People who have lost a hand below the elbow need a left hand that carries shopping, picks up small things, points and types. We make arm prostheses in small numbers and sell them through dealers, whose prosthetists fit and service each one with hand tools. We need a myoelectric hand with five driven digits, on a forearm with a socket. The wearer has two usable muscle signals and a sound right hand.

The fingers must settle on an uneven object one by one. A grip must hold without draining the battery. Knocks on the back of an open finger must do no harm. The hand must come off at the wrist without tools. It meets sweat, rain splashes and dust at 0 to 40 °C, but is kept out of water. Electrical safety follows IEC 60601-1, also while charging.

| Target | Value |
|---|---|
| Yearly volume | 150 |
| Mass, hand with forearm and battery | 855 g |
| Supply | 7.4 V nominal |
| Wrist joint to longest fingertip, hand open | 210 mm at most |
| Palm width without thumb | 100 mm at most |
| Adult stump to be held | 215 mm round, 56 mm from its end |
| Full closing of any digit | 1.5 s at most |
| Power grip | 75 N at least |
| Lifted by one fingertip; by the thumb | 1 kg; 1.5 kg |
| Handle carried in the curled fingers | 350 N |
| Static push along the forearm through the palm | 500 N |
| Static push on one open fingertip; on the thumb's pad | 100 N; 250 N |
| Wrist turn | 200° at least |
| Full closings and openings on one charge | 500 |
| Screws undone to change a finger | 10 at most |

**Design reasoning**

**What the loads ask**

Two kinds of load differ by a factor of ten. Lifting 1 kg on a fingertip is work for a motor. Carrying 350 N, or leaning 100 N on one open finger, is work for the structure, and the motor should not feel it. Pointing and pinching with the other fingers folded mean that the digits move separately.

**Five motors, and where they fit**

One motor with cables and a balance bar would let the fingers settle on an object, but it can't point one finger while the others close. Each digit therefore gets its own motor. A 12 mm gearmotor is 48 mm long, and a proximal finger segment is 37 mm between pins, so the finger motors lie in the palm, 12.1 mm behind their knuckle axles. The thumb is longer and thicker, and holds its own.

A sixth motor could swing the thumb between opposed and side. It would add at least 27 g in the most crowded corner, and the wearer has a sound hand, so the swing is set by hand. Three disc springs press two sintered linings with 146 N: 2 × 0.35 × 146 N × 4.8 mm gives 0.5 N m. A ball plunger marks both ends of the 70° swing.

**Holding without current**

A handle in four curled fingers puts an estimated 0.8 kN on each finger's teeth. At a pitch radius of 7.6 mm that is 6 N m, against a motor peak of 1.6 N m. Spur gears would need a brake in every finger. A single-start worm of module 0.8 and 9 mm pitch diameter has a lead angle of 5.1°. Its tangent is 0.089, and greased friction of 0.1 on 25° flanks gives 0.110, so it holds by itself. The price is 40% efficiency, and a closed grip stays closed when the battery is flat. That could trap somebody's hand, so below a set battery voltage the controller takes no more orders to close, and keeps the remaining charge for opening every digit. That voltage is still to be found by test.

The motor gives 3.5 mN m at its 1 A limit. With an 83:1 gearhead at 73%, the worm at 40% and 19 teeth, the knuckle gets 1.6 N m; the thumb's 30 teeth give 2.5 N m. At 20,000 rpm the knuckle turns at 76°/s and the thumb at 48°/s.

**Keeping thrust out of the gearhead**

With 100 N on an open tip, the linkage moves the tip 150 mm per radian of knuckle, so the teeth see 100 × 150 / 7.6 = 2.0 kN. That goes into a 6 × 12 × 4.5 mm thrust ball bearing of 2.2 kN static rating, and on through a screwed cap into the housing. The motor's shaft slides in the worm on two flats and carries torque only. The worm is hardened 42CrMo4 and the wheels are phosphor bronze sectors, throated so that their teeth wrap the worm.

**One motor, two finger joints**

A drive lever turns on the knuckle axle. A second link, pivoted 7 mm behind and 9.5 mm above that axle, pulls the fingertip segment round as the lever closes. Over 90° of knuckle the tip folds a further 108° or so, with no second motor or cable.

The link pays for this when the finger is open, because its line then passes only 4.2 mm from the middle pin: 100 N × 36 / 4.2 = 860 N. It is therefore a roofed channel of hardened 420 stainless, while lever and distal bone are 7075.

The wheel pushes the lever's back to close the finger. In the other direction only a sprung plunger in a dimple couples them, so a blow on the finger's back folds it up to 66° and spares the teeth. A return spring helps to bring it out again.

**A frame that stays small**

The chassis is a 6061 plate 4.5 mm thick. A handle hangs about 25 mm in front of it, and the narrowest section has 24 mm of metal: 350 × 25 / (24 × 4.5² / 6) = 108 MPa. The 100 N push on a fingertip, 138 mm above that section, gives 100 × 138 / (24 × 4.5² / 6) = 170 MPa. At 3 mm it would be 383 MPa, past yield.

Each finger is a complete unit on a tongue, held by a 1.2 mm deep seat and one M3 screw. The 100 N push pries on that screw with 100 × 97 / 6 = 1.6 kN, which an M3 screw of class 8.8 bears: countersunk, it holds 2.3 kN.

**Making 150 a year**

Most metal pieces are milled or turned, which needs no moulds. The finger link is investment cast: 600 a year share one wax die, and a thin tapering channel is slow to mill. Covers, forearm and socket are printed in nylon powder, so their free curves need no moulds. Grip surfaces and thumb boot must be rubber, so they justify simple compression moulds. Finger pads and tips are silicone; palm pad, thumb pad and boot are nitrile.

Motors, bearings, bushes, wrist coupling, electrodes and battery are bought.

**Wrist, wires and socket**

A quick-disconnect coupling with a four-way slip ring lets the wrist turn 230° without twisting a cable. Turning past the end of the range frees its ball lock.

Each motor has six thin wires to a socket, marked with its digit, on one board behind the motors. The thumb's lead runs in a slack loop under the boot. Electrode leads leave the socket through potted ducts, so sweat does not follow them to the power board. That board turns hand and electrodes off during charging.

Two lithium cells give 7.4 V and 2 Ah. One closing and opening with all motors at 0.7 A takes 3.5 A × 2.4 s = 2.3 mAh, so 500 take 1.2 Ah and leave 0.8 Ah for the electronics and the charge kept for opening.

**Assembly and service**

Each finger is built and run in on the bench, then screwed to the chassis and plugged in. Palm cover, thumb, boot and back cover follow, in that order. To change a finger, the dealer undoes the back cover's six screws and the finger's own, and slides the palm cover out along the thumb. The battery comes out with a hatch on two screws.

**Check against the brief**

- Volume, 150: met; only rubber and castings need moulds or dies.
- Mass, 855 g: missed. The estimate is about 980 g; motors, coupling and battery alone make 307 g. The wrist plate and ring are already pocketed. Even without its 80 g battery it would be 45 g over, so we ask the buyer: may it weigh 980 g, or which target gives way?
- Supply, 7.4 V: met.
- Length, 210 mm: met, 187 mm with the middle finger open.
- Palm width, 100 mm: met, 88.5 mm.
- Stump, 215 mm: met, by an oval of 65 × 72 mm at 56 mm from its end; the fitter reshapes the socket to each wearer.
- Closing in 1.5 s: to be tested; 1.2 s for fingers and 1.25 s for the thumb at 20,000 rpm, but the motors slow down under load.
- Fingers settling one by one: met, each has its own motor.
- Two muscle signals: two electrodes open and close the hand; how they select pointing is still to be worked out.
- Grip held without current: to be tested; 0.089 against 0.110 leaves little for vibration. If it slips, the worm needs a smaller lead angle.
- Grip, 75 N: to be tested; estimated at 85 to 125 N.
- Fingertip, 1 kg: to be tested. At the open end the middle of the pad lifts 1.6 / 0.150 = 10.7 N at the current limit, but only 7.5 N at rated current, and the very tip lifts less. To lift 9.8 N at rated current, the finger needs a stronger motor; a higher gearhead ratio would slow its closing past 1.5 s.
- Thumb, 1.5 kg: met. It needs 14.7 N × 75 mm = 1.1 N m of 1.8 rated.
- Handle, 350 N: to be tested. Tooth roots see an estimated 155 MPa, or 310 if two fingers take it all. The coupling's pull rating must be confirmed.
- Push through the palm, 500 N: to be tested; along the wrist's axis, 8 mm behind its plate, the chassis sees 500 / (24 × 4.5) + 500 × 8 / (24 × 4.5² / 6) = 54 MPa.
- Fingertip push, 100 N: to be tested, and the weakest point. The thrust bearing has 10% in hand. A lever shank 5.4 mm deep would be about at yield, and a finger that gives way can cause a fall, so the shank is 6.5 mm deep. That cuts its bending stress to (5.4 / 6.5)² = 69% and costs the pad 1.1 mm, which leaves it 3.3 mm at the middle. The wheel's tooth roots see 155 × 2.0 / 0.8 = 388 MPa, about the yield of hard-drawn phosphor bronze, so the wheel needs a stronger alloy or coarser teeth, and the test must also show that no tooth bends.
- Thumb push, 250 N: to be tested; 250 × 75 / 12 = 1.6 kN on the mesh. The thumb's bending drive has no overload clutch.
- Knocks on a finger's back: to be tested.
- Wrist turn, 200°: met, 230°.
- 500 cycles: to be tested; idle current decides it.
- Finger change: met, seven screws.
- Removal without tools: met, by turning past the range.
- Sweat, splashes, dust and 0 to 40 °C: to be tested. The boot covers the thumb's root, but the knuckles have no seals; they need wipers that keep sweat and dust off their steel worms and bearings.
- IEC 60601-1: to be tested, also while charging. A blown fuse or dead motor leaves a grip closed, so a release by hand must still be designed.
- Price: not costed.

The model that follows doesn't meet the 855 g; its release waits for the buyer's answer on that, for the battery voltage below which the hand only opens, and for the changes and tests above.

design.py (build123d, millimetres) builds the pieces and their assembly, and ends with product, the parts list, where each made piece names the folder of its shop programs. Its other words: bodies: what moves as one, the first standing still; joins: how the copies of a body hold; joints: a tree, each at 0 in the pose drawn; flexible: thin and springy; stops: copies that meet at the end of a range; loops: pins that close a linkage; couples: gears, screws, belts and cables; followers: pushed along until they touch; springs: their two ends; order: each copy with the way it comes from, and how far; show: about six seconds of the product at work; stands: false if it is held, hung or bolted down; mounted: what a wall, door or bench holds; along: threaded on before the wire is fixed; slings: cloth or cord fast to two bodies; in_place: wound, tied or threaded where it sits; carries: the load of its use; yearly: how many are made in a year; spec: the ratings, loads, sizes and flows of such a product; drives: what moves each axis; tools: tool points with their payload; harnesses: wires and cables with their ends, holds and runs, cut to length. Part 1 of 3:

FILE: design.py
"""Myoelectric left hand with five driven digits, on a forearm socket."""

import functools
import math

from build123d import *


# ---------------------------------------------------------------- sizes
# The hand's frame: origin on the wrist axis at the collar's top face, palm toward -y, little finger toward +x.
HAND_Z = 275

# Worm drive, the same in all five digits. Its frame: worm along z, mesh at z = 0, motor below
# The mesh runs in EP lithium grease with MoS2 (friction 0.1). A tooth's root bears 155 MPa under the hook load, 310 if two fingers take it all.
MODULE, BACKLASH, PRESSURE_ANGLE = 0.8, 0.1, 25
TOOTH_GAIN = 0.17  # the bronze teeth are so much thicker than standard, and the steel thread thinner
WORM_PITCH_D, WORM_CORE_D, WORM_THREAD = 9, 6.9, (-3.2, 2.6)
WORM_LEAD = math.pi * MODULE
WORM_GAP = WORM_LEAD / 2 + TOOTH_GAIN + BACKLASH
LEAD_ANGLE = math.degrees(math.atan(MODULE / WORM_PITCH_D))
WORM_TIP_R, WORM_ROOT_R = WORM_PITCH_D / 2 + MODULE, WORM_PITCH_D / 2 - 1.25 * MODULE
HOB_R = 6  # a little over the worm's size, so that the teeth bear toward their middle
NOSE_BUSH, NOSE_BUSH_Z, REAMER_ROOM = (3, 5, 3.5), 2.9, 0.55  # bore, outside, width
NOSE_FLANGE, NOSE_SEAT_Z = (6.5, 1), 6.7  # the flange takes the thrust at the open stop
THRUST_BEARING, THRUST_WASHER_T, THRUST_Z = (6, 12, 4.5), 1.4, -12.2  # F6-12M, 2.2 kN static; a hooked finger puts 0.8 kN on it, 100 N on an open tip 2 kN
FOOT_BUSH, FOOT_SEAT_Z = (6, 8, 4), -16.4
WORM_TOP, WORM_FOOT, WORM_SHOULDER = 6.3, -16.2, THRUST_Z + THRUST_BEARING[2]
END_PLAY, PRESS, BUSH_PRESS = 0.1, 0.01, 0.025
WORM_ROOM_D, WORM_ROOM_Z, WINDOW_FLOOR = 11, 0, 3.7
CAP_THREAD, CAP_PITCH, CAP_TAPPED_Z, CAP_Z = 13, 0.75, -10.5, -18
CAP_PILOT, CAP_FLANGE_D, CAP_RELIEF, WRENCH_HOLES = (13.2, 1), 14.6, (11.9, 1.2), (1.5, 1.8, 10)  # the holes' size, depth and spacing
MOTOR_D, MOTOR_L, MOTOR_Z, GEARHEAD_L, ENCODER_L = 12, 48, -19.5, 15, 5
MOTOR_NOSE, MOTOR_NOSE_PITCH, MOTOR_NOSE_L = 6, 0.5, 3
SHAFT_D, SHAFT_FLATS, SHAFT_L, SHAFT_SEAT = 3, 2, 7.5, 4.5  # the edges of its two flats bear 65 MPa at the motor's limit
SHAFT_PLAY, SHAFT_LEAD_IN = 0.01, 3.4  # it slides in the worm, so that no thrust reaches the gearhead
GEARHEAD, FINGER_TEETH, THUMB_TEETH, WHEEL_W, HUB_R = 83, 19, 30, 3, 5
RIM_W, THROAT, THROAT_R, FINGER_RIM_R, THUMB_RIM_R = 7.6, 0.25, 5, 4.75, 9  # the toothed rim wraps the worm, and is wider than the hub
FINGER_SECTOR, THUMB_SECTOR = (-4.5, 4.5), (12.5, 21.5)  # in teeth
FINGER_CENTRES = (MODULE * FINGER_TEETH + WORM_PITCH_D) / 2
THUMB_CENTRES = (MODULE * THUMB_TEETH + WORM_PITCH_D) / 2
BARREL_W, BARREL_FRONT = 16, 4.5
STOP_R, OVERRUN = 6.5, 2  # the sector's end meets a pin so many degrees past open

# Pivots: a headed pin through both cheeks, with a flat-headed end screw, running in bushes
PIN_D, PIN_PLAY, PIN_HEAD_D, PIN_SHORT, PIN_THREAD, PIN_THREAD_L, PIN_SINK = 3, 0.03, 4.5, 0.05, 2, 3.8, 2.1
END_HEAD, END_RECESS = (4, 0.5), (4.8, 0.6)
BUSH_D, BUSH_L, MIDDLE_BUSH_L, LEVER_BUSH, WHEEL_BORE = 4, 2, 3.5, (3, 4.5, 6), 4.6
DOWEL_D, DOWEL_L, STOP_PIN_L = 2, 6, 12

# Fingers. A finger's frame: origin on the knuckle axle, z up the finger. Angles count from z toward the palm.
FINGERS = ("index", "middle", "ring", "little")
KNUCKLES = ((-19.6, 102.5, 1.5), (0.2, 102, 3.5), (20, 99.5, 6.5), (39.6, 96, 11))  # x, z, fan
KNUCKLE_Y, KNUCKLE_W, HOUSING_W, BARREL_TOP, FORK_GAP, FORK_FLOOR = -5, 16, 12.4, 4.5, 8, 4.4
TONGUE_Y, TONGUE_Z, TONGUE_SCREW_Z = (-2, 3), -26, -20
FRAME_PIVOT, SPRING_FLOOR, DOME_R, DOME_ARC = (7, 9.5), 6.5, 3, 140
LEVER_L, LEVER_TILT, LEVER_W, SHANK_W, BLADE_W, HEEL_R, LEVER_BACK, DRIVE_FACE_Z = 37, 11, 7.8, 5.4, 3.4, 4.5, 2.4, 6.7
CRANK_L, CRANK_TILT, DISTAL_TILT = 10.5, 88, 60
FRAME_TIP_W, FRAME_PLAY, BONE_W, BAND_W, TANG_W = 13.8, 0.25, 9.8, 12.6, 6.4
# Slots: width, both ends in z, floor in y, corner radius
HOUSING_SLOTS = ((FORK_GAP, -13, 18, FORK_FLOOR, 1.7), (FORK_GAP, -8.8, 18, FINGER_CENTRES - WINDOW_FLOOR, 1.7))
LEVER_SLOTS = ((WHEEL_W + 0.2, -9, 8.2, -0.5, 1.6), (WHEEL_W + 0.2, -9, DRIVE_FACE_Z, HEEL_R + 0.3, 1.6))
BONE_SLOT, ROOF_END = (BLADE_W + 0.2, -9, 14.8, 4.6, 1.8), 18
SHANK_Z, BLADE_Z, PAD_STEP_W = 11, 20.5, 11.4
# The shank is 6.5 deep at its root, since 100 N on an open fingertip would bring 5.4 about to yield.
# In a fist the tip's apron lies over the pad's sloping end and the ramp that ends the shank, and the frame's arms pass the pad's upper corners
LEVER_FRONT = ((-1.2, 23.4, 1.6), (-4.1, 21.5, 3), (-4.1, 9, 4))
LEVER_BOW = ((4.5, 23.5, 20), (3.8, 32, 20))  # the back is deepest behind the ramp's root
PAD_RELIEF_W, PAD_RELIEF = 9.3, ((2, 15.2, 0), (-6, 23, 0), (2, 23, 0))
PAD_TOP, PAD_RIB_PITCH = 21.2, 2.2  # pad and shank end below the apron's path
APRON_FACE = ((-4.7, 8), (-4.9, -0.6))  # top and hem, from the link pin; the hem ends with the bone's flat
EAR_EDGE_R, BONE_EDGE_R, FRAME_EDGE_R = 1.5, 1, 0.8
FINGER_RANGE, FOLD = (-18, 72), 66
# A sprung plunger in the lever sits in a dimple of the wheel and with the return spring holds the finger out by 0.2 N m, until a blow folds it
CATCH_D, CATCH_Z, CATCH_L, CATCH_STEM_D, CATCH_LIFT, CATCH_FLOOR = 3, 4.4, 6.8, 1.5, 0.8, 20
CATCH_WIRE, CATCH_COIL_D, CATCH_COILS, CATCH_FREE = 0.55, 2.85, 10, 11.4  # 20 N as fitted
DIMPLE_D, DIMPLE_SPOT = 2.4, (1, 0.6)  # a cone of 90 degrees, and the size and depth of its spot drill
SPRING_WIRE, SPRING_R, SPRING_TURNS, SPRING_PITCH, SPRING_LEGS, SPRING_HOLE = 0.7, 2.6, 9, 0.72, (4.7, 11), (0.8, 2)
# z, half width, palm side, back
DISTAL_ROWS = ((0.5, 4.6, -5, 5.4), (6, 6.1, -9, 5.8), (13, 6.6, -10.3, 5.8), (19, 6.3, -8.6, 5.4), (25.5, 5.9, -6.8, 4.6),
               (32, 6.6, -10, 3.3), (39, 7.1, -12.4, 1.2), (44, 6.6, -12.5, -1), (47, 4.9, -11.3, -3.2), (48.6, 1.5, -8.7, -6.3))
DISTAL_SIZES = {"long": (1.05, 1), "medium": (0.95, 0.97), "short": (0.84, 0.9)}  # length and girth beyond the root
TANG = ((-4.2, 33, 1), (-1.8, 33, 1), (2, 20, 6))

# Thumb. Its frame: origin on the flexion axle, z up the thumb, pad toward +y.
SWING_AXIS, SWING_SET, SWING = (-18, -19.6), 6.5, 70
CARRIER_REACH, THUMB_Z, THUMB_TILT, THUMB_RANGE = 15.5, 38, 38, (-46, 14)
CARRIER_R, CARRIER_HALF, LUG_R, WEB_T, MAGNET_D, MAGNET_SEAT = 6, 7, 6, 2.8, 2, 1.2
THUMB_DOWELS, WHEEL_TAIL = ((5.7, -2.6), (5.7, 2.6)), 8
STOP_NOSE = (6.45, 35, 1.2)  # distance, angle from the detent, radius
SWING_BOLT_D, SWING_THREAD, SWING_RELIEF, SWING_HEAD_D, SWING_BUSH = 5, 4, (3.1, 1.2), 8, (5, 7, 5)
# The swing's clutch: three disc springs in series press with 146 N on two sintered linings, which hold 0.5 N m at a friction of 0.35,
# a third of what the wrist holds. Free, the discs stand 2.4 high in 3.4 of room under the upper lug
LINING, CLUTCH_PLATE_T, DISC, DISC_FREE, DISC_SQUEEZE, DISCS = (7.2, 12, 0.8), 1, (6.2, 12.5, 0.35), 0.8, 0.3, 3
DISC_FITTED = DISC_FREE - DISC_SQUEEZE
CLUTCH_Z = CARRIER_HALF + LINING[2]
DISCS_Z = CLUTCH_Z + CLUTCH_PLATE_T
LOWER_LUG, UPPER_LUG = (-14, -CLUTCH_Z), (12.2, 14.7)
PLUNGER_Z, PLUNGER_GAP, SENSOR_Z, SENSOR_GAP = THUMB_Z - 3.5, 0.4, THUMB_Z + 2.3, 0.5
PLUNGER_D, PLUNGER_L, PLUNGER_NOSE, PLUNGER_S, PLUNGER_SLOT, PLUNGER_HEX, PLUNGER_DEEP = 5, 12, 3, 0.9, 0.8, 0, 0.9
BRACKET_SCREWS = ((-7.5, THUMB_Z - 10), (-7.5, THUMB_Z + 10))
THUMB_SLOTS = ((FORK_GAP, -12, 13.4, -9, 2.2), (FORK_GAP, -12, 11, WINDOW_FLOOR - THUMB_CENTRES, 2.2))
SHELL_SCREW, SPINE_Y, SPINE_Z, LEAD_WAY = (-7.7, 15.6), (-9, -5.5), 26, (7.2, -14.2)
# z, half width, back, pad side
THUMB_ROWS = ((21, 13.6, -28.4, -0.8), (30, 13.2, -28.2, -1), (43, 12, -26.8, -1.5), (56, 10.2, -25.2, -2), (66, 10.1, -24.8, -2.8),
              (75, 10.3, -26.3, -4.5), (84, 9.2, -25.3, -8), (90.5, 8.1, -24, -12.8), (94, 6.3, -23.2, -16.8), (95.5, 3, -21.9, -19.6))
THUMB_SPIGOT_R, THUMB_SPIGOT_Z, THUMB_PAD_T, THUMB_CORE_TOP = 12.5, 9, 1.4, 85.5
LIGHT_SIZE, LIGHT_Z = (3.5, 12), 35

# Palm. Rows: z, thumb side, little side, palm, back, fullness of palm and back, drop toward the little finger
PALM_ROWS = ((5.5, -30, 30, -30, 30, 2, 2, 0), (8, -30.6, 30.6, -30, 30, 2, 2, 0), (13, -35.5, 36, -30, 29.6, 2.1, 2.2, 0),
             (19, -38, 39.5, -29, 29, 2.3, 2.6, 0), (31, -38, 42.5, -25.5, 27.8, 2.7, 3.4, 0), (45, -36.5, 45, -21, 26.3, 3.3, 4.6, 1),
             (61, -35, 47, -18, 24, 3.7, 4.6, 3), (76, -33.5, 49.3, -17, 21.8, 4.2, 4.6, 5), (87, -32.5, 50.5, -16.3, 19.7, 4.4, 4.6, 6.5),
             (93, -31.5, 50, -15, 19.2, 4.4, 4.6, 7), (97.5, -29.5, 48.2, -11.8, 17.2, 5, 5.5, 7))
COVER_WALL, COVER_SEAM_Y, CAP_SEAM_Z = 1.8, 10, 88.5
PAD_PROUD, PAD_SUNK, RIB_R = 0.7, 0.6, 1.25
# x, z and corner radius of the ribbed field; the start, middle and end of each rib
PALM_FIELD = ((-25, 91, 2), (0, 94.5, 80), (24, 94.5, 80), (46.5, 91, 5), (45, 60, 150), (40.5, 30, 14), (24, 25.5, 25), (11.5, 26, 5),
              (9.5, 56, 30), (-5, 75.5, 30), (-25, 83, 2))
PALM_RIBS = (((-22, 84.5), (-18, 87.2), (-13.5, 90.5)), ((-16.5, 82.5), (-10.5, 87), (-4, 91.5)), ((-12, 80.5), (-3.5, 86.5), (5.5, 92.3)),
             ((-7.5, 78), (3, 85.5), (14.5, 92.5)), ((-3.5, 74.5), (9.5, 84), (24.5, 92.3)), ((0.5, 70.5), (16, 81.5), (33.5, 91)),
             ((3.5, 66), (22, 78.5), (42, 89.3)), ((6.8, 61), (24.5, 73.5), (44.3, 84.3)), ((9.2, 55.5), (25.5, 68), (44.5, 78.3)),
             ((10.8, 49), (27, 62), (44.3, 71)), ((11.5, 40.5), (27, 55), (43.7, 64)), ((13, 31), (27, 47), (43, 56.5)),
             ((18, 28), (29, 40.5), (41.7, 49.3)), ((25, 28), (32, 35), (39.7, 41)))
THENAR_RIDGE = ((-24, 77.5), (-9, 70.5), (0, 61), (5.5, 46), (6, 33), (2.5, 22), (-8, 15))
# Boot, fold by fold: y and z of its top, y and z of its bottom, its two sides
BOOT_ROWS = ((-6, 59, -12, 18.5, -31.5, -4), (-18, 59, -25, 17.5, -32, -4), (-23.5, 62, -31, 12.5, -35, 4.5), (-28, 56.5, -37.5, 18.5, -30, -3.5),
             (-32.5, 59, -47.5, 13.5, -37, 4.5), (-36.5, 55, -55.5, 20.5, -30, -2.8), (-40.5, 58.3, -65.5, 24.5, -35, 4),
             (-44.5, 57, -70, 31, -33, 2.4), (-48.5, 54.7, -70.9, 37.2, -27.8, 0.8))
BOOT_WALL, BOOT_FLANGE, CUFF_RIDGE, CUFF_W, CUFF_SQUEEZE = 1.2, 2.5, 0.7, 2.5, 0.4  # the folds hold 59 of wall, and the full swing takes 56

# Chassis and board
CHASSIS_Y, CHASSIS_TOP, FOOT_H = (-10.3, -5.8), -10.5, 5.5
SEAT = (HOUSING_W + 0.06, TONGUE_Z - 2.5, -6, 2.2)  # of a finger's tongue: width, its two ends, corner radius
FOOT_SCREWS = [(x, y) for x in (-16, 16) for y in (-2, 8)]
COVER_SCREWS, COVER_SEATS_Y = ((-10.8, 77), (26.6, 77), (18, 19), (-18, 19)), (16, 16, 16, 20)
BOARD_SIZE, BOARD_AT = (71, 30, 1.2), (6, 14.3, 57.5)
BOARD_POSTS, TIE_POST = ((-11.2, 68.5), (25.3, 68.5), (6.2, 56.3)), (1, 21.5)
DIGIT_SOCKETS = {"index": ("J2", -24.3), "thumb": ("J3", -6.4), "middle": ("J4", 4.5), "ring": ("J5", 26.5), "little": ("J6", 36.4)}
SUPPLY_SOCKET_X, SENSOR_SOCKET_X, SENSOR_PINS = 15.5, -15.8, ("+3V3", "GND", "SWING")
DIGIT_PINS = {digit: [name.format(digit.upper()) for name in ("{}_M1", "{}_M2", "+3V3", "GND", "{}_A", "{}_B")] for digit in DIGIT_SOCKETS}
DIGIT_PINS["thumb"] += ["LIGHT", "GND"]

# Wrist and forearm
NECK_D, NECK_Z, NECK_EDGE_R, RIM_D, RIM_Z = 60, (0.3, 5.3), 1.2, (48, 55), 11
PLATE_GROOVE, PLATE_POCKET = (42, 55.5, 3), (52, 17)  # they lighten the wrist plate from below, and its rim but for the screws
RIM_SCREWS, RIM_SCREW_Z, RIM_SCREW_R = (60, 120), 8.3, 29.8
COUPLING_D, COUPLING_Z, SPIGOT_D, PILOT_D, COUPLING_PCD, WRIST_TURN = 40, (-24, -2), 32, 14, 26, 230
TAIL_L = 6  # the slip ring under the coupling
LOCK_BALL_D, LOCK_BALLS, LOCK_Z = 3, 12, -15
COLLAR_D, COLLAR_H, COLLAR_BORE, FLUTES = 63, 22, 42.8, 24
COLLAR_HOLLOW = (55, 2)  # its diameter, and the end walls
COLLAR_SCREWS, COLLAR_SCREW_Z, COLLAR_SCREW_R = (15, 195), -11, 26.4
RING_D, RING_H, RING_BORE, RING_LEDGE, SKIRT_D, SKIRT_H = (57.5, 59.5), 5, 36, 1.5, 43, 2
RING_SCREWS, RING_FLANGE_T, WASHER = (25.5, 6), 5, (3.2, 7, 0.5)  # radius and count
RING_POCKETS = (25, 5, 3.5, 32)  # between the screws, from below: radius, width, depth, arc
FOREARM_TOP, FOREARM_END = -COLLAR_H - RING_H, -190
FOREARM_R, FOREARM_WALL, TRIM_W, TRIM_SUNK, TRIM_T, TRIM_BACKING = (31.5, 43), 1.8, 9, 1.6, 1, 1.1
# angle from +x and z along each strip of trim
TRIMS = {"long": ((36, -55), (-4, -56.5), (-42, -64), (-59, -81), (-64.5, -103), (-63.5, -127), (-53.5, -150), (-35, -170), (-9, -182)),
         "short": ((-194, -88), (-152, -106), (-127, -127), (-111, -147), (-95, -170), (-86, -184))}
# The socket's room for an adult stump, 215 round at the shell's end: z, half width, half depth. Its wings close in above the elbow's condyles
SOCKET_ROWS = ((-HAND_Z - 1, 33, 36), (-266, 31.5, 36), (-252, 37.5, 38), (-238, 38, 38.5), (-215, 36, 38), (-190, 32.5, 36),
               (-165, 29, 31.5), (-147, 23, 24), (-137, 13.5, 14), (-134, 4, 4))
SOCKET_WALL, SOCKET_FLANGE_T, SOCKET_FINS, SOCKET_FIN_Z = 1.8, 1.8, (95, 215, 335), -152
SOCKET_BRIM = ((-50, -226, 0), (-24, -229, 12), (-15, -HAND_Z, 13), (17, -HAND_Z, 13), (27, -246, 12), (50, -243, 0))  # from the side
SOCKET_SCREWS, SOCKET_SCREW_Z, SOCKET_SCREW_R = (45, 135, 225, 315), -183, 43.8
BATTERY_SIZE, BATTERY_AT, CUSHION, CRADLE_WALL, CRADLE_H = (34, 21, 53), (0, 14.5, -121), 1, 1.2, 25
HATCH_SIZE, HATCH_Z, HATCH_OPENING, HATCH_SCREWS = (44, 76), -96, (39.5, 59), (-62.5, -129.5)
POWER_BOARD_SIZE, POWER_BOARD_AT, POWER_POSTS = (32, 50, 1.2), (0, -25, -96), (-75, -117)
ELECTRODE_SIZE, ELECTRODE_R, ELECTRODE_Z, ELECTRODE_TILT, ELECTRODE_FOAM = (18, 27, 9.5), 33.3, -207, 8, 3
# Each electrode's lead leaves its pocket by a duct that passes the plug, and is then potted there, so that no sweat reaches the forearm
DUCT, DUCT_WALL, DUCT_END, SEAL_L, ELECTRODE_LEAD_Z, ELECTRODE_LEAD_D = (7, 5.4, 1.2), 1.1, 27, 6, 5.6, 1.6  # the duct's width, height and corner radius
DRAIN_D = 2
SWITCH_AT, JACK_AT, PANEL_T = (30.6, 100, -46), (32.2, 58, -46), 1.6  # radius, angle, z


# ---------------------------------------------------------------- shapes that several pieces use
def lean(length, angle, start=(0, 0)):
    """The (y, z) that lies at a length from start, leaning from z toward -y."""
    return start[0] - length * math.sin(math.radians(angle)), start[1] + length * math.cos(math.radians(angle))


def polar(radius, angle):
    return radius * math.cos(math.radians(angle)), radius * math.sin(math.radians(angle))


def rounded(corners):
    """A polygon through corners (x, y, radius)."""
    face = Face(Wire.make_polygon([(x, y, 0) for x, y, _ in corners]))
    for x, y, radius in corners:
        if radius:
            face = face.fillet_2d(radius, [face.vertices().sort_by_distance((x, y, 0))[0]])
    return face if face.normal_at().Z > 0 else -face


def turned(profile, at=(0, 0, 0), way=(0, 0, 1)):
    """The solid of a profile (radius, depth) about an axis."""
    face = Face(Wire.make_polygon([(r, 0, z) for r, z in profile]))
    return Solid.revolve(face, 360, Axis.Z).moved(Plane(at, z_dir=way).location)


def rod(at, way, d, length):
    return Solid.make_cylinder(d / 2, length, Plane(at, z_dir=way))


def bore(at, way, *steps, sink=0, point=180):
    """Cuts a hole in steps (diameter, depth) from its mouth, with a 90 degree countersink and the angle of the drill's point."""
    first = steps[0][0]
    profile, depth = [(0, 0)] + ([(sink / 2, 0)] if sink else []), max(sink - first, 0) / 2
    for d, end in steps:
        profile, depth = profile + [(d / 2, depth), (d / 2, end)], end
    add(turned(profile + [(0, depth + steps[-1][0] / 2 * math.tan(math.radians(90 - point / 2)))], at, way), mode=Mode.SUBTRACT)


def dimple(at, way):
    add(turned([(0, -1), (DIMPLE_D / 2 + 1, -1), (0, DIMPLE_D / 2)], at, way), mode=Mode.SUBTRACT)


def between(rows, s):
    """The row at s (0 to 1) on smooth curves through the rows, which never overshoot them."""
    steps = [math.hypot(b[0] - a[0], max(abs(v - u) for u, v in zip(a[1:5], b[1:5]))) for a, b in zip(rows, rows[1:])]
    rates = [[(v - u) / h for u, v in zip(a, b)] for a, b, h in zip(rows, rows[1:], steps)]
    slopes = [rates[0], *([2 * p * q / (p + q) if p * q > 0 else 0 for p, q in zip(a, b)] for a, b in zip(rates, rates[1:])), rates[-1]]
    run, k = s * sum(steps), 0
    while k < len(steps) - 1 and run > steps[k]:
        run, k = run - steps[k], k + 1
    t, h = run / steps[k], steps[k]
    return [(1 + 2 * t) * (1 - t) ** 2 * a + t * (1 - t) ** 2 * h * p + t * t * (3 - 2 * t) * b + t * t * (t - 1) * h * q
            for a, b, p, q in zip(rows[k], rows[k + 1], slopes[k], slopes[k + 1])]


def oval(plane, x0, x1, y0, y1, front=2, back=2, widest=0.5):
    """A section of a skin; front and back say how full its halves are: 2 is an ellipse, 5 nearly square."""
    points, mid = [], y0 + widest * (y1 - y0)
    for k in range(28):
        c, s = polar(1, 90 + k * 360 / 28)
        n, high = (back, y1 - mid) if s > 0 else (front, mid - y0)
        r = (abs(c) ** n + abs(s) ** n) ** (-1 / n)
        points.append(plane.from_local_coords(((x0 + x1) / 2 + (x1 - x0) / 2 * r * c, mid + high * r * s, 0)))
    return Wire([Edge.make_spline(points, periodic=True, parameters=list(range(29)))])


def skin(rows, section, count=18):
    """A smooth solid through the rows."""
    return Solid.make_loft([section(*between(rows, k / (count - 1))) for k in range(count)])


def palm_rows(inset):
    """The palm's rows, set in by a wall; a room runs past both ends."""
    rows = []
    for k, row in enumerate(PALM_ROWS):
        a, b = PALM_ROWS[max(k - 1, 0)], PALM_ROWS[min(k + 1, len(PALM_ROWS) - 1)]
        sides = [row[i] + inset * math.hypot(1, (b[i] - a[i]) / (b[0] - a[0])) * (1 if i % 2 else -1) for i in range(1, 5)]
        past = 0.3 * (inset > 0) * ((k == len(PALM_ROWS) - 1) - (k == 0))
        rows.append((row[0] + past, *sides, *row[5:]))
    return rows


def palm_plane(z, drop):
    """The knuckle line drops toward the little finger and toward the palm."""
    slope = math.tan(math.radians(drop))
    return Plane((0, 0, z), x_dir=(1, 0, -slope), z_dir=(slope, -slope, 1))


@functools.cache
def palm_skin(inset=0):
    return skin(palm_rows(inset), lambda z, *row: oval(palm_plane(z, row[-1]), *row[:-1]), 30)


def on_palm(x, z, inset=0):
    """The point of the palm's face at x, in the row at z."""
    rows, low, high = palm_rows(inset), 0, 1
    for _ in range(20):
        row = between(rows, (low + high) / 2)
        low, high = ((low + high) / 2, high) if row[0] < z else (low, (low + high) / 2)
    _, x0, x1, y0, y1, n, _, drop = row
    y = (y0 + y1) / 2 - (y1 - y0) / 2 * (1 - abs((2 * x - x0 - x1) / (x1 - x0)) ** n) ** (1 / n)
    return palm_plane(z, drop).from_local_coords((x, y, 0))


def palm_rib(course, radius, inset):
    """A round rib with domed ends, along a course (x, z) on the palm."""
    flat = Edge.make_spline([(x, z, 0) for x, z in course])
    path = Edge.make_spline([on_palm((flat @ (k / 6)).X, (flat @ (k / 6)).Y, inset) for k in range(7)])

    def ring(s, size):
        way = path % (s / path.length)
        inward = Vector(0, 1, 0) - way * way.Y
        return Wire.make_circle(radius * size, Plane(path @ (s / path.length), x_dir=inward, z_dir=way))

    run = path.length - 2 * radius
    rings = [ring(0, 0.3), ring(0.35 * radius, 0.78), *(ring(radius + run * k / 6, 1) for k in range(7)),
             ring(path.length - 0.35 * radius, 0.78), ring(path.length, 0.3)]
    sides = [Shell.make_loft(some).face() for some in (rings[:3], rings[2:-2], rings[-3:])]
    return Solid(Shell([Face(rings[0]), *sides, Face(rings[-1])])).fix()


def forearm_radius(z):
    return FOREARM_R[0] + (FOREARM_R[1] - FOREARM_R[0]) * (FOREARM_TOP - z) / (FOREARM_TOP - FOREARM_END)


def facing(at, way, across=None):
    """The place of a piece whose own z points that way."""
    return Plane(at, x_dir=across, z_dir=way).location


def radial(radius, angle, z):
    return facing((*polar(radius, angle), z), (*polar(1, angle), 0), (*polar(1, angle + 90), 0))


# ---------------------------------------------------------------- the finger's four-bar, and where things lie
MIDDLE_PIVOT = lean(LEVER_L, LEVER_TILT)
LINK_PIVOT = lean(CRANK_L, CRANK_TILT, MIDDLE_PIVOT)
CRANK_EYE = lean(CRANK_L, CRANK_TILT - DISTAL_TILT)
FRAME_L = math.dist(FRAME_PIVOT, LINK_PIVOT)
FRAME_TILT = math.degrees(math.atan2(FRAME_PIVOT[0] - LINK_PIVOT[0], LINK_PIVOT[1] - FRAME_PIVOT[1]))
FRAME_BACK, FRAME_WALL, FRAME_TAPER = 11.2, 1.6, (10, 24)
FINGER_STOP = polar(STOP_R, FINGER_SECTOR[0] * 360 / FINGER_TEETH + FINGER_RANGE[0] - OVERRUN - math.degrees(math.asin(DOWEL_D / 2 / STOP_R)))
THUMB_STOP = polar(STOP_R, THUMB_SECTOR[0] * 360 / THUMB_TEETH - THUMB_TILT - THUMB_RANGE[1] - OVERRUN - math.degrees(math.asin(DOWEL_D / 2 / STOP_R)))
DETENTS = (90 - SWING_SET, 90 - SWING_SET + SWING)
RING_SCREW_SPOTS = [polar(RING_SCREWS[0], k * 360 / RING_SCREWS[1]) for k in range(RING_SCREWS[1])]
RING_POCKET_ANGLES = [(k + 0.5) * 360 / RING_SCREWS[1] for k in range(RING_SCREWS[1])]
SOCKET_BOSS_R = forearm_radius(SOCKET_SCREW_Z) - FOREARM_WALL - 0.5
COUPLING_SCREWS = [polar(COUPLING_PCD / 2, angle) for angle in (90, 210, 330)]

HAND = Pos(0, 0, HAND_Z)
ACROSS = Plane.YZ.location  # a wheel's or bush's own z lies across the digit
PIN_PLACE = facing((0, 0, 0), (-1, 0, 0))  # its head lies on the thumb's side
KNUCKLE_PLACES = [Pos(x, KNUCKLE_Y, z) * Rot(0, fan, 0) for x, z, fan in KNUCKLES]
LEVER_PLACE = Rot(LEVER_TILT, 0, 0)
FRAME_PLACE = Pos(0, *FRAME_PIVOT) * Rot(FRAME_TILT, 0, 0)
DISTAL_PLACE = Pos(0, *MIDDLE_PIVOT) * Rot(DISTAL_TILT, 0, 0)
CARRIER_PLACE = Pos(*SWING_AXIS, THUMB_Z) * Rot(0, 0, SWING_SET)
THUMB_AXLE_PLACE = CARRIER_PLACE * Pos(0, -CARRIER_REACH, 0)
THUMB_PLACE = THUMB_AXLE_PLACE * Rot(THUMB_TILT, 0, 0)
THUMB_MIDDLE = (THUMB_ROWS[0][2] + THUMB_ROWS[0][3]) / 2
LIGHT_PLACE = facing((0, -27.8, LIGHT_Z), (0, -1, 0.11), (1, 0, 0))
BOARD_PLACE, POWER_BOARD_PLACE = (facing(at, (0, 1, 0), (-1, 0, 0)) for at in (BOARD_AT, POWER_BOARD_AT))
SWITCH_PLACE, JACK_PLACE = radial(*SWITCH_AT) * Rot(0, 0, 90), radial(*JACK_AT)
ELECTRODE_PLACES = [radial(ELECTRODE_R, angle, ELECTRODE_Z) * Rot(-ELECTRODE_TILT, 0, 0) for angle in (0, 180)]
DUCT_PLACES = [place * facing((0, DUCT_END, ELECTRODE_LEAD_Z), (0, -1, 0), (1, 0, 0)) for place in ELECTRODE_PLACES]  # from the mouth toward the electrode


# ---------------------------------------------------------------- worm drive and pivots
def shaft_outline(play):
    """The gearhead's shaft with its two flats."""
    return (Face(Wire.make_circle(SHAFT_D / 2 + play)) & Face.make_rect(SHAFT_FLATS + 2 * play, 2 * SHAFT_D)).face()


def make_worm():
    flank = math.tan(math.radians(PRESSURE_ANGLE))
    gap = [(r, WORM_GAP / 2 + (r - WORM_PITCH_D / 2) * flank) for r in (WORM_ROOT_R, WORM_TIP_R + 0.2)]
    section = Face(Wire.make_polygon([(r, 0, z) for r, z in gap] + [(r, 0, -z) for r, z in gap[::-1]]))
    groove = Solid.sweep(section, Wire([Edge.make_helix(WORM_LEAD, WORM_LEAD, WORM_PITCH_D / 2)]), is_frenet=True)
    nose, foot, core = (NOSE_BUSH[0] - PIN_PLAY) / 2, (FOOT_BUSH[0] - PIN_PLAY) / 2, WORM_CORE_D / 2
    upper, lower, (start, end) = NOSE_BUSH_Z - END_PLAY, WORM_SHOULDER, WORM_THREAD
    with BuildPart() as worm:
        add(turned([(0, WORM_FOOT), (foot - 0.3, WORM_FOOT), (foot, WORM_FOOT + 0.3), (foot, lower), (core, lower), (core, start),
                    (WORM_TIP_R, start), (WORM_TIP_R, end), (core, end), (core, upper), (nose, upper),
                    (nose, WORM_TOP - 0.3), (nose - 0.3, WORM_TOP), (0, WORM_TOP)]))
        for turn in range(-3, 3):  # the flanks are lapped after hardening
            add(Pos(0, 0, turn * WORM_LEAD) * groove, mode=Mode.SUBTRACT)
        bore((0, 0, WORM_FOOT), (0, 0, 1), (SHAFT_FLATS, SHAFT_SEAT + 2), sink=SHAFT_LEAD_IN, point=140)
        with BuildSketch(Plane.XY.offset(WORM_FOOT)):
            add(shaft_outline(SHAFT_PLAY))
        extrude(amount=SHAFT_SEAT, mode=Mode.SUBTRACT)
    return worm.part


def throat_rise(z):
    """How far the hob's round flank draws back at z from the wheel's middle; the gaps are eased at the faces, where the thread runs in."""
    return min(HOB_R - math.sqrt(HOB_R ** 2 - z ** 2), MODULE)


def rim_radius(teeth):
    return MODULE * (teeth / 2 + 1) + THROAT


def tooth_gaps(teeth, sector):
    """The gaps of a throated wheel about z, with a tooth on +x: each curves round the worm and leans by its lead angle."""
    pitch, top = MODULE * teeth / 2, rim_radius(teeth) + 0.1
    base = pitch * math.cos(math.radians(PRESSURE_ANGLE))

    def involute(r):
        angle = math.acos(min(base / r, 1))
        return math.tan(angle) - angle

    def section(z):
        root, twist = pitch - 1.25 * MODULE + throat_rise(z), z * math.tan(math.radians(LEAD_ANGLE)) / pitch
        half = (WORM_LEAD / 4 - TOOTH_GAIN / 2 - throat_rise(z) * math.tan(math.radians(PRESSURE_ANGLE))) / pitch - involute(pitch)
        radii = [root + (top - root) * k / 4 for k in range(5)]
        left, right = ([(*polar(r, math.degrees(twist + side * (half + involute(r)))), z) for r in radii[::side]] for side in (1, -1))
        return Wire([Edge.make_spline(left, parameters=[0, 1, 2, 3, 4]), Edge.make_line(left[-1], right[0]),
                     Edge.make_spline(right, parameters=[0, 1, 2, 3, 4]), Edge.make_line(right[-1], left[0])])

    gap = Solid.make_loft([section((RIM_W / 2 + 0.1) * k / 3) for k in range(-3, 4)])
    return [Rot(0, 0, (sector[0] + k) * 360 / teeth) * gap for k in range(round(sector[1] - sector[0]) + 1)]


def rim_outline(teeth, sector, inner):
    """A sector of a ring, seen along the axle."""
    start, end = (tooth * 360 / teeth for tooth in sector)
    inside, outside = ([polar(r, angle) for angle in (start, (start + end) / 2, end)] for r in (inner, rim_radius(teeth)))
    return Face(Wire([Edge.make_line(inside[0], outside[0]), Edge.make_three_point_arc(*outside), Edge.make_line(outside[2], inside[2]),
                      Edge.make_three_point_arc(*inside[::-1])]))


def hobbed(blank, teeth, sector):
    with BuildPart() as wheel:
        add(blank)
        Torus(rim_radius(teeth) - THROAT + THROAT_R, THROAT_R, rotation=(0, 0, 120), mode=Mode.SUBTRACT)
        add(tooth_gaps(teeth, sector), mode=Mode.SUBTRACT)
    return wheel.part


def finger_wheel_blank():
    """The rim's upper end drives the lever's back below the roots of the teeth, and its lower end meets the stop pin."""
    back = LEVER_BACK + 0.01
    lever, heel = (Rot(0, 0, LEVER_TILT) * rounded(corners) for corners in (
        [(-5, 0, 0), (back, 0, 0), (back, DRIVE_FACE_Z, 0), (12, DRIVE_FACE_Z, 0), (12, 12, 0), (-5, 12, 0)],
        [(0, 0, 0), (back + 2.3, 0, 0), (back - 0.46, HUB_R + 1, 0)]))
    rim = (rim_outline(FINGER_TEETH, FINGER_SECTOR, FINGER_RIM_R) - lever).face()
    with BuildPart() as blank:
        extrude((rim - heel).face(), RIM_W / 2, both=True)
        extrude(blended([rim, Face(Wire.make_circle(HUB_R))], 0.8, (0, -HUB_R), (1.5, 4.8)), WHEEL_W / 2, both=True)
        Hole(WHEEL_BORE / 2)
    return blank.part


def make_finger_wheel():
    with BuildPart() as wheel:
        add(hobbed(finger_wheel_blank(), FINGER_TEETH, FINGER_SECTOR))
        dimple((*lean(HUB_R, LEVER_TILT), 0), (*lean(-1, LEVER_TILT), 0))
    return wheel.part


def thumb_wheel_blank():
    with BuildPart() as blank:
        extrude(rim_outline(THUMB_TEETH, THUMB_SECTOR, THUMB_RIM_R), RIM_W / 2, both=True)
        with BuildSketch():  # web, hub, and the gusseted tail that is pinned in the carrier
            add(rim_outline(THUMB_TEETH, THUMB_SECTOR, HUB_R - 1))
            Circle(HUB_R)
            gusset = polar(THUMB_RIM_R, THUMB_SECTOR[1] * 360 / THUMB_TEETH)
            add(rounded([(0, 0, 0), (*gusset, 0), (HUB_R, -HUB_R, 3), (WHEEL_TAIL, -HUB_R, 2), (WHEEL_TAIL, HUB_R, 2), (0, HUB_R, 0)]))
        extrude(amount=WHEEL_W / 2, both=True)
        Hole(PIN_D / 2)
        with Locations(*THUMB_DOWELS):
            Hole(DOWEL_D / 2)
    return blank.part


def make_thumb_wheel():
    return hobbed(thumb_wheel_blank(), THUMB_TEETH, THUMB_SECTOR)


def make_bearing_cap():  # a pin wrench draws it tight on its flange, and its length leaves the worm's end play
    relief, thread, pilot, flange = CAP_RELIEF[0] / 2, CAP_THREAD / 2, (CAP_PILOT[0] - PIN_PLAY) / 2, CAP_FLANGE_D / 2
    neck = CAP_Z + CAP_PILOT[1]
    with BuildPart() as cap:
        add(turned([(0, MOTOR_Z), (flange, MOTOR_Z), (flange, CAP_Z), (pilot, CAP_Z), (pilot, neck - 0.3), (pilot - 0.3, neck), (relief, neck),
                    (relief, neck + CAP_RELIEF[1]), (thread, neck + CAP_RELIEF[1]), (thread, THRUST_Z - thread + relief), (relief, THRUST_Z), (0, THRUST_Z)]))
        bore((0, 0, THRUST_Z), (0, 0, -1), (FOOT_BUSH[1], THRUST_Z - FOOT_SEAT_Z), (MOTOR_NOSE, THRUST_Z - MOTOR_Z), sink=FOOT_BUSH[1] + 0.4)
        for side in (-1, 1):
            bore((side * WRENCH_HOLES[2] / 2, 0, MOTOR_Z), (0, 0, 1), WRENCH_HOLES[:2], point=118)
    return cap.part


def worm_bore(at, way):
    """The cap's pilot and thread, rooms for thrust bearing and worm, and the bush's seat, from the housing's end face."""
    seat = NOSE_SEAT_Z - CAP_Z
    bore(at, way, (CAP_PILOT[0], CAP_PILOT[1] + 0.3), (CAP_THREAD, CAP_TAPPED_Z - CAP_Z), (CAP_THREAD - CAP_PITCH, WORM_ROOM_Z - CAP_Z),
         (WORM_ROOM_D, NOSE_BUSH_Z + NOSE_FLANGE[1] - CAP_Z), (NOSE_BUSH[1], seat), (NOSE_BUSH[1] - 0.2, seat + REAMER_ROOM))


def barrel_outline(play=0, flanks=HOUSING_W):
    """A housing seen along its worm, which lies at the origin: flat flanks, and a wider barrel with a round back toward +y."""
    flank, barrel, step = flanks / 2 + play, BARREL_W / 2 + play, -BARREL_FRONT - play
    half = [(flank, -30, 0), *[(flank, step, 0), (barrel, step, 0)] * (flanks < BARREL_W), (barrel, barrel, barrel - 0.02)]
    return rounded(half + [(-x, y, r) for x, y, r in half[::-1]])


def pin_hole(y, z, width, recessed=False):
    """A fitted hole across a fork, countersunk for the pin's head."""
    bore((-width / 2, y, z), (1, 0, 0), (PIN_D, width), sink=PIN_HEAD_D)
    if recessed:
        bore((width / 2, y, z), (-1, 0, 0), END_RECESS)


def bush_seat(y, z, width, size=BUSH_D):
    for side in (-1, 1):
        bore((side * width / 2, y, z), (-side, 0, 0), (size, width / 2), sink=size + 0.4)


def pin_profile(width, recess=0):
    r, head, end = (PIN_D - PIN_PLAY) / 2, PIN_HEAD_D / 2, recess + PIN_SHORT - width / 2
    return [(r - 0.1, end), (r, end + 0.2), (r, width / 2 - head + r), (head - 0.15, width / 2 - 0.15), (head - 0.15, width / 2)]


def pivot_pin(width, recess=0):
    profile = pin_profile(width, recess)
    with BuildPart() as pin:
        add(turned([(0, profile[0][1]), *profile, (0, width / 2)]))
        bore((0, 0, profile[0][1]), (0, 0, 1), (PIN_THREAD, PIN_THREAD_L), (1.6, PIN_THREAD_L + 0.8), sink=PIN_SINK, point=140)
        bore((0, 0, width / 2), (0, 0, -1), (1.5, 1.8), point=140)
        with BuildSketch(Plane.XY.offset(width / 2)):
            RegularPolygon(0.76, 6, major_radius=False)
        extrude(amount=-1.4, mode=Mode.SUBTRACT)
    return pin.part


def make_knuckle_axle():
    return pivot_pin(KNUCKLE_W)


def make_middle_pin():
    return pivot_pin(BONE_W, END_RECESS[1])


def make_link_pin():
    return pivot_pin(FRAME_TIP_W)


# ---------------------------------------------------------------- fingers
def ears():
    """The two round cheeks of a knuckle."""
    barrel = rod((-KNUCKLE_W / 2, 0, 0), (1, 0, 0), 2 * HUB_R, KNUCKLE_W)
    return barrel.fillet(EAR_EDGE_R, barrel.edges().filter_by(GeomType.CIRCLE))


def blended(faces, radius, *corners):
    """The faces as one, with a cutter's radius in the inside corners near the given points."""
    face = faces[0].fuse(*faces[1:]).clean().face()
    return face.fillet_2d(radius, [face.vertices().sort_by_distance((*corner, 0))[0] for corner in corners])


def slot(width, z0, z1, floor, radius, depth):
    """Cuts a slot milled along y, from its floor outward by a signed depth."""
    with BuildSketch(Plane.XZ.offset(-floor)) as outline:
        with Locations((0, (z0 + z1) / 2)):
            if radius < width / 2:
                RectangleRounded(width, z1 - z0, radius)
            else:
                SlotOverall(z1 - z0, width, rotation=90)
    extrude(outline.sketch, depth, dir=(0, 1, 0), mode=Mode.SUBTRACT)


def spring_hole():
    """Where the return spring's short leg stands in the housing."""
    y, _, x = spring_path()[0] @ 0
    return x, FRAME_PIVOT[0] + y, SPRING_FLOOR


def make_knuckle_housing():
    back, (pivot_y, pivot_z) = FINGER_CENTRES + BARREL_W / 2 - 0.02, FRAME_PIVOT
    with BuildPart() as housing:
        with BuildSketch(Plane.YZ):
            side = rounded([(TONGUE_Y[0], TONGUE_Z, 0.5), (TONGUE_Y[1], TONGUE_Z, 0.5), (TONGUE_Y[1], CAP_Z, 0), (back, CAP_Z, 0), (back, SPRING_FLOOR, 0),
                            (pivot_y + 3.6, SPRING_FLOOR, 3.2), (pivot_y + 3.6, pivot_z + 3.5, 3.2), (pivot_y - 3, pivot_z + 3.5, 3.4), (2.6, 2, 0),
                            (0.1 - HUB_R, 0, 0), (0.1 - HUB_R, -6.9, 2), (TONGUE_Y[0], -8.8, 3.2)])
            add(blended([side, Face(Wire.make_circle(HUB_R))], 3.2, (2.8, 4.1)))
        extrude(amount=KNUCKLE_W / 2, both=True)
        extrude(Pos(0, FINGER_CENTRES) * barrel_outline(), 30, both=True, mode=Mode.INTERSECT)
        with Locations(*[(side * (HOUSING_W / 2 + 1), FINGER_CENTRES, BARREL_TOP + 5) for side in (-1, 1)]):  # the frame's cheeks pass here
            Box(2, 20, 10, mode=Mode.SUBTRACT)
        with BuildSketch(Pos(0, FINGER_CENTRES) * Rot(0, 0, 90 - DOME_ARC / 2) * Plane.XZ.location):  # the barrel's domed end
            with Locations((BARREL_W / 2 - DOME_R, SPRING_FLOOR - DOME_R)):
                Rectangle(DOME_R + 1, DOME_R + 1, align=Align.MIN)
                Circle(DOME_R + 0.02, mode=Mode.SUBTRACT)
        revolve(axis=Axis((0, FINGER_CENTRES, 0), (0, 0, 1)), revolution_arc=DOME_ARC, mode=Mode.SUBTRACT)
        add(ears())
        for size in HOUSING_SLOTS:
            slot(*size, -14)
        with Locations((0, FINGER_CENTRES, SPRING_FLOOR + 5)):  # room for the return spring
            Box(FORK_GAP, 20, 10, mode=Mode.SUBTRACT)
        bore(spring_hole(), (0, 0, -1), SPRING_HOLE, point=140)
        worm_bore((0, FINGER_CENTRES, CAP_Z), (0, 0, 1))
        pin_hole(0, 0, KNUCKLE_W)
        bush_seat(*FRAME_PIVOT, HOUSING_W)
        bore((HOUSING_W / 2, *FINGER_STOP), (-1, 0, 0), (DOWEL_D, HOUSING_W))
        bore((0, TONGUE_Y[0], TONGUE_SCREW_Z), (0, 1, 0), (3, TONGUE_Y[1] - TONGUE_Y[0]))
    return housing.part


def lever_blank():
    with BuildPart() as lever:
        with BuildSketch(Plane.YZ):
            side = rounded([(LEVER_BACK, 0, 0), (LEVER_BACK, 13, 20), *LEVER_BOW, (3.8, LEVER_L + 3.8, 3.75),
                            (-3.8, LEVER_L + 3.8, 3.75), (-3.8, 34.5, 3), (-1.2, 30, 3), *LEVER_FRONT,
                            (-HEEL_R, 4.5, 4), (-HEEL_R, 0, 0)])
            add(blended([side, Face(Wire.make_circle(HEEL_R))], 1.6, (LEVER_BACK, 3.8)))
        extrude(amount=LEVER_W / 2, both=True)
        for width, z in ((SHANK_W, SHANK_Z), (BLADE_W, BLADE_Z)):  # the shank under the pad, and the blade
            with Locations(*[(side * (width / 2 + 2), 0, z + 20) for side in (-1, 1)]):
                Box(4, 20, 40, mode=Mode.SUBTRACT)
    return lever.part


def make_drive_lever():
    with BuildPart() as lever:
        add(lever_blank())
        for size in LEVER_SLOTS:
            slot(*size, -10)
        bush_seat(0, 0, LEVER_W, LEVER_BUSH[1])
        bush_seat(0, LEVER_L, BLADE_W)
        bore((0, 0, 0), (0, 0, 1), (CATCH_D, CATCH_FLOOR))
    return lever.part


def catch_profile():
    """The nose's cone, the body, and the stem that guides the spring and ends the lift."""
    r, stem, nose, top = CATCH_D / 2 - 0.03, CATCH_STEM_D / 2, CATCH_Z - HUB_R + DIMPLE_D / 2, CATCH_FLOOR - CATCH_LIFT - CATCH_Z
    return [(nose, 0), (r, r - nose), (r, CATCH_L), (stem, CATCH_L), (stem, top - 0.3), (stem - 0.3, top)]


def make_fold_plunger():
    profile = catch_profile()
    with BuildPart() as plunger:
        add(turned([(0, 0), *profile, (0, profile[-1][1])]))
    return plunger.part


def make_fold_spring():
    return make_ring(CATCH_COIL_D - 2 * CATCH_WIRE, CATCH_COIL_D, CATCH_FLOOR - CATCH_Z - CATCH_L)

def frame_channel(root, tip, inset):
    """A roofed channel that narrows from the knuckle's width to the tip's."""
    def section(z, width, back):
        facet = 3.6 - 0.3 * inset
        half = [(width / 2, -8, 0), (width / 2, back - inset - facet, 2.5 - inset), (width / 2 - facet, back - inset, 2.5 - inset)]
        return rounded(half + [(-x, y, r) for x, y, r in half[::-1]]).outer_wire().moved(Pos(0, 0, z))

    return Solid.make_loft([section(-6 - inset, root, FRAME_BACK), section(FRAME_TAPER[0], root, FRAME_BACK), section(FRAME_TAPER[1], tip, FRAME_BACK - 1.8),
                            section(43 + inset, tip, FRAME_BACK - 1.8)], ruled=True)


def frame_room():
    return frame_channel(HOUSING_W + 2 * FRAME_PLAY, BONE_W + 2 * FRAME_PLAY, FRAME_WALL)


def frame_casting():
    with BuildPart() as frame:
        with BuildSketch(Plane.YZ):
            add(rounded([(-4.3, -4.3, 4.2), (2.5, -4.3, 4.2), (6.5, 0, 5), (12, 1.5, 1), (12, 17, 1), (7.5, 27, 20), (2.4, FRAME_L + 4.9, 3.5),
                         (-4.9, FRAME_L + 1.7, 3.5), (1.9, 22, 18), (3.6, 6.5, 4), (-4.3, 3, 4.2)]))
        extrude(amount=KNUCKLE_W, both=True)
        with BuildSketch(Plane.XZ):
            half = [(KNUCKLE_W / 2, -6, 0), (KNUCKLE_W / 2, FRAME_TAPER[0], 20), (FRAME_TIP_W / 2, FRAME_TAPER[1], 20), (FRAME_TIP_W / 2, 43, 0)]
            add(rounded(half + [(-x, z, r) for x, z, r in half[::-1]]))
        extrude(amount=15, both=True, mode=Mode.INTERSECT)
        fillet(frame.faces().filter_by(lambda face: abs(face.normal_at().X) > 0.9).edges(), FRAME_EDGE_R)
        add(frame_channel(KNUCKLE_W + 0.1, FRAME_TIP_W + 0.1, 0), mode=Mode.INTERSECT)
        add(frame_room(), mode=Mode.SUBTRACT)
        slot(BONE_W + 2 * FRAME_PLAY + 0.02, ROOF_END, 50, 15, 2.5, -20)  # the roof ends, and two arms go on
        with BuildPart(mode=Mode.PRIVATE) as scoop:
            with BuildSketch(Plane.XZ):
                Ellipse(4.5, 15)
                split(bisect_by=Plane.YZ)
            revolve(axis=Axis.Z)
        for side in (-1, 1):  # an oval hollow in each facet
            add(facing((side * 9, 12.15, 9.5), (-side * 0.04, -0.06, 1), (0, 1, 0.06)) * scoop.part, mode=Mode.SUBTRACT)
    return frame.part


def make_proximal_frame():
    with BuildPart() as frame:
        add(frame_casting())
        pin_hole(0, 0, KNUCKLE_W)
        pin_hole(0, FRAME_L, FRAME_TIP_W)
    return frame.part


def spring_path():
    """The return spring's wire about z: a short leg in the housing's floor, the coils, a long leg under the frame's roof."""
    roof = (FRAME_BACK - FRAME_WALL - 0.35 * SPRING_WIRE) / math.hypot(SPRING_R, SPRING_LEGS[1])
    end = FRAME_TILT + math.degrees(math.acos(roof) - math.atan(SPRING_LEGS[1] / SPRING_R))
    wound = 360 * SPRING_TURNS + end
    height = SPRING_PITCH * wound / 360
    coil = Edge.make_helix(SPRING_PITCH, height, SPRING_R).moved(Pos(0, 0, -height / 2 - 0.1))
    short, long = Vector(0, -SPRING_LEGS[0]), Vector(polar(SPRING_LEGS[1], end + 90))
    return Edge.make_line(coil @ 0 + short, coil @ 0), coil, Edge.make_line(coil @ 1, coil @ 1 + long), wound


def make_return_spring():
    short, coil, long, _ = spring_path()
    with BuildPart() as spring:
        with Locations((0, 0, (coil @ 0.5).Z)):
            height = (coil @ 1).Z - (coil @ 0).Z + SPRING_WIRE / 2
            Cylinder(SPRING_R + 0.52 * SPRING_WIRE, height)
            Cylinder(SPRING_R - 0.52 * SPRING_WIRE, height, mode=Mode.SUBTRACT)
        for leg in (short, long):
            add(rod(leg @ 0, leg % 0, SPRING_WIRE, leg.length))
    return spring.part


def make_finger_pad():
    rows = ((7.4, 4.6, -6, 0.5), (9.5, 6.2, -7.2, 1), (15, 6.5, -7.4, 1), (18.5, 6.3, -6.6, 0.5), (PAD_TOP, 4.4, -4.6, -0.5))
    with BuildPart() as pad:
        add(skin(rows, lambda z, half, *ends: oval(Plane.XY.offset(z), -half, half, *ends, 5, 2.2, 0.35), 7))
        for k, (y, length) in enumerate(((-6.5, 9), (-7.1, 11), (-7.2, 11.4), (-7.2, 11.4), (-6.8, 11), (-5.3, 9))):
            r, half = 0.85, length / 2
            add(turned([(0, -half), (0.5, -half), (r, 0.7 - half), (r, half - 0.7), (0.5, half), (0, half)], (0, y, 8.7 + PAD_RIB_PITCH * k), (1, 0, 0)))
        for side in (-1, 1):  # a shallow step in each flank
            with BuildSketch(Plane.YZ.offset(side * PAD_STEP_W / 2)):
                add(rounded([(2, 8, 0), (-3.8, 10, 3), (-3.8, 18.5, 4), (2, 22, 0)]))
            extrude(amount=side * 2, mode=Mode.SUBTRACT)
            with BuildSketch(Plane.YZ.offset(side * PAD_RELIEF_W / 2)):  # room for the frame's arm
                add(rounded(PAD_RELIEF))
            extrude(amount=side * 2, mode=Mode.SUBTRACT)
        add(lever_blank(), mode=Mode.SUBTRACT)
        with Locations((0, 2, 7)):
            Box(LEVER_W, 11, 3, mode=Mode.SUBTRACT)
    return pad.part


def bone_side(tang=True):
    """The distal bone seen from the side: both eyes, the shoulder that wraps the frame's eye, and the tang for tip and cover."""
    y, z = CRANK_EYE
    top = [(TANG[0][0], z + 6.6, 1.6), *TANG] if tang else [(TANG[-1][0], z + 6.6, 5)]
    return rounded([(4.3, -4.3, 4.2), (-2.9, -4.3, 4.2), (y - 3.9, z - 0.6, 3.5), (y - 3.9, z + 6.6, 2), *top, (TANG[-1][0], 6, 3), (4.3, 2.5, 4)])


def make_distal_bone():
    y, z = CRANK_EYE
    with BuildPart() as bone:
        with BuildSketch(Plane.YZ):
            add(bone_side(tang=False))
        extrude(amount=BONE_W / 2, both=True)
        fillet(bone.faces().filter_by(Axis.X).edges(), BONE_EDGE_R)
        with BuildSketch(Plane.YZ):  # the round edge ends short of the shoulder
            add(bone_side(tang=False))
            Polygon((y - 9, z + 3.6), (y + 12, z - 3.3), (y + 12, z + 12), (y - 9, z + 12), align=None, mode=Mode.INTERSECT)
        extrude(amount=BONE_W / 2, both=True)
        with BuildSketch(Plane.YZ):  # the shoulder
            add(bone_side(tang=False))
            Polygon((y, z), (y + 12, z + 0.5), (y + 12, z + 12), (y - 9, z + 12), align=None, mode=Mode.INTERSECT)
            with Locations(CRANK_EYE):
                Circle(4.4, mode=Mode.SUBTRACT)
        extrude(amount=BAND_W / 2, both=True)
        with BuildSketch(Plane.YZ):
            add(bone_side())
        extrude(amount=TANG_W / 2, both=True)
        slot(*BONE_SLOT, -15)
        pin_hole(0, 0, BONE_W, recessed=True)
        bush_seat(y, z, BONE_W)
    return bone.part


def stretched(z, size):
    return z if z < 13 else 13 + (z - 13) * DISTAL_SIZES[size][0]


@functools.cache
def distal_skin(size):
    rows = []
    for z, half, palm, back in DISTAL_ROWS:
        girth = 1 + (DISTAL_SIZES[size][1] - 1) * min(max((z - 19) / 20, 0), 1)
        rows.append((stretched(z, size), half * girth, palm, palm + (back - palm) * girth))
    return skin(rows, lambda z, half, *ends: oval(Plane.XY.offset(z), -half, half, *ends, 2.2, 2.6, 0.56), 20)


def cover_side(size):
    """What the glossy cover takes of a distal segment, seen from the side."""
    return rounded([(-3, -5, 0), (-3, 18, 2), (0.4, stretched(22, size), 3), (-1.9, stretched(31, size), 20), (-4.4, stretched(40, size), 5),
                    (10, stretched(56, size), 0), (10, -5, 0)])


def distal_half(size, mode):
    y, z = CRANK_EYE
    with BuildPart() as half:
        add(distal_skin(size))
        extrude(Plane.YZ * cover_side(size), 10, both=True, mode=mode)
        with BuildSketch(Plane.YZ):
            add(bone_side(tang=False))
            Polygon((4.2, -5), (4.2, 1.5), (0, 5), (y - 3, z + 4.6), (-20, z + 8), (-20, -5), align=None)
        extrude(amount=10, both=True, mode=Mode.SUBTRACT)
        extrude(Plane.YZ * bone_side(), TANG_W / 2, both=True, mode=Mode.SUBTRACT)
        with Locations(*[(side * (BONE_W / 2 + 2), 5, z - 5.5) for side in (-1, 1)]):  # the hood passes between the frame's arms
            Box(4, 10, 10, mode=Mode.SUBTRACT)
    return half.part


def fingertip(size, facet=False):
    with BuildPart() as tip:
        add(distal_half(size, Mode.SUBTRACT))
        with BuildSketch(Plane.YZ):  # an apron over the bone's eye
            y, z = CRANK_EYE
            top, hem = ((y + dy, z + dz) for dy, dz in APRON_FACE)
            add(rounded([(y, top[1], 0), (*top, 0), (*hem, 0.8), (y - 3.9, hem[1], 0), (y - 3.9, z + 3, 0), (y, z + 3, 0)]))
            add(bone_side(), mode=Mode.SUBTRACT)
        extrude(amount=BONE_W / 2 - 0.1, both=True)
        with BuildSketch(Plane.YZ):  # the heel ends flush with the apron
            add(rounded([(*hem, 0), (*top, 0), (-20, top[1], 0), (-20, hem[1], 0)]))
        extrude(amount=10, both=True, mode=Mode.SUBTRACT)
        with BuildSketch(Plane.YZ):  # grip grooves
            for y, z in ((-11.6, 33), (-12.8, 36), (-13.5, 39), (-13.6, 42)) + (() if facet else ((-13.1, 45),)):
                with Locations((y, stretched(z, size))):
                    SlotOverall(4, 1.3)
            if facet:  # the flat that meets the thumb in a pinch
                with Locations(Pos(-10.9, stretched(47.4, size)) * Rot(0, 0, 48)):
                    Rectangle(14, 4)
        extrude(amount=10, both=True, mode=Mode.SUBTRACT)
    return tip.part


def make_long_finger_cover():
    return distal_half("long", Mode.INTERSECT)


def make_medium_finger_cover():
    return distal_half("medium", Mode.INTERSECT)


def make_short_finger_cover():
    return distal_half("short", Mode.INTERSECT)


def make_index_tip():
    return fingertip("medium", facet=True)


def make_middle_tip():
    return fingertip("long")


def make_ring_tip():
    return fingertip("medium")


def make_little_tip():
    return fingertip("short")


# ---------------------------------------------------------------- thumb
def make_thumb_bracket():
    (x, y), back, height = SWING_AXIS, CHASSIS_Y[0], UPPER_LUG[1] - LOWER_LUG[0]
    with BuildPart() as bracket:
        with BuildSketch(Plane.XY.offset(THUMB_Z + LOWER_LUG[0])):
            add(rounded([(x - LUG_R, back, 0), (x - LUG_R, y - LUG_R, LUG_R - 0.02), (x + LUG_R, y - LUG_R, LUG_R - 0.02), (x + LUG_R, back - WEB_T, 0),
                         (-4, back - WEB_T, 0), (-4, back, 0)]))
        extrude(amount=height)
        with Locations((x, back - WEB_T - 10, THUMB_Z + (UPPER_LUG[0] + LOWER_LUG[1]) / 2)):
            Box(30, 20, UPPER_LUG[0] - LOWER_LUG[1], mode=Mode.SUBTRACT)
        bore((x, y, THUMB_Z + UPPER_LUG[1]), (0, 0, -1), (SWING_HEAD_D, height / 2), (SWING_THREAD, height), sink=SWING_HEAD_D + 0.6)
        for hole_x, z, d in [(*at, 3.2) for at in BRACKET_SCREWS] + [(x, PLUNGER_Z, 5.2), (x, SENSOR_Z, 4.2)]:
            bore((hole_x, back, z), (0, -1, 0), (d, WEB_T))
    return bracket.part
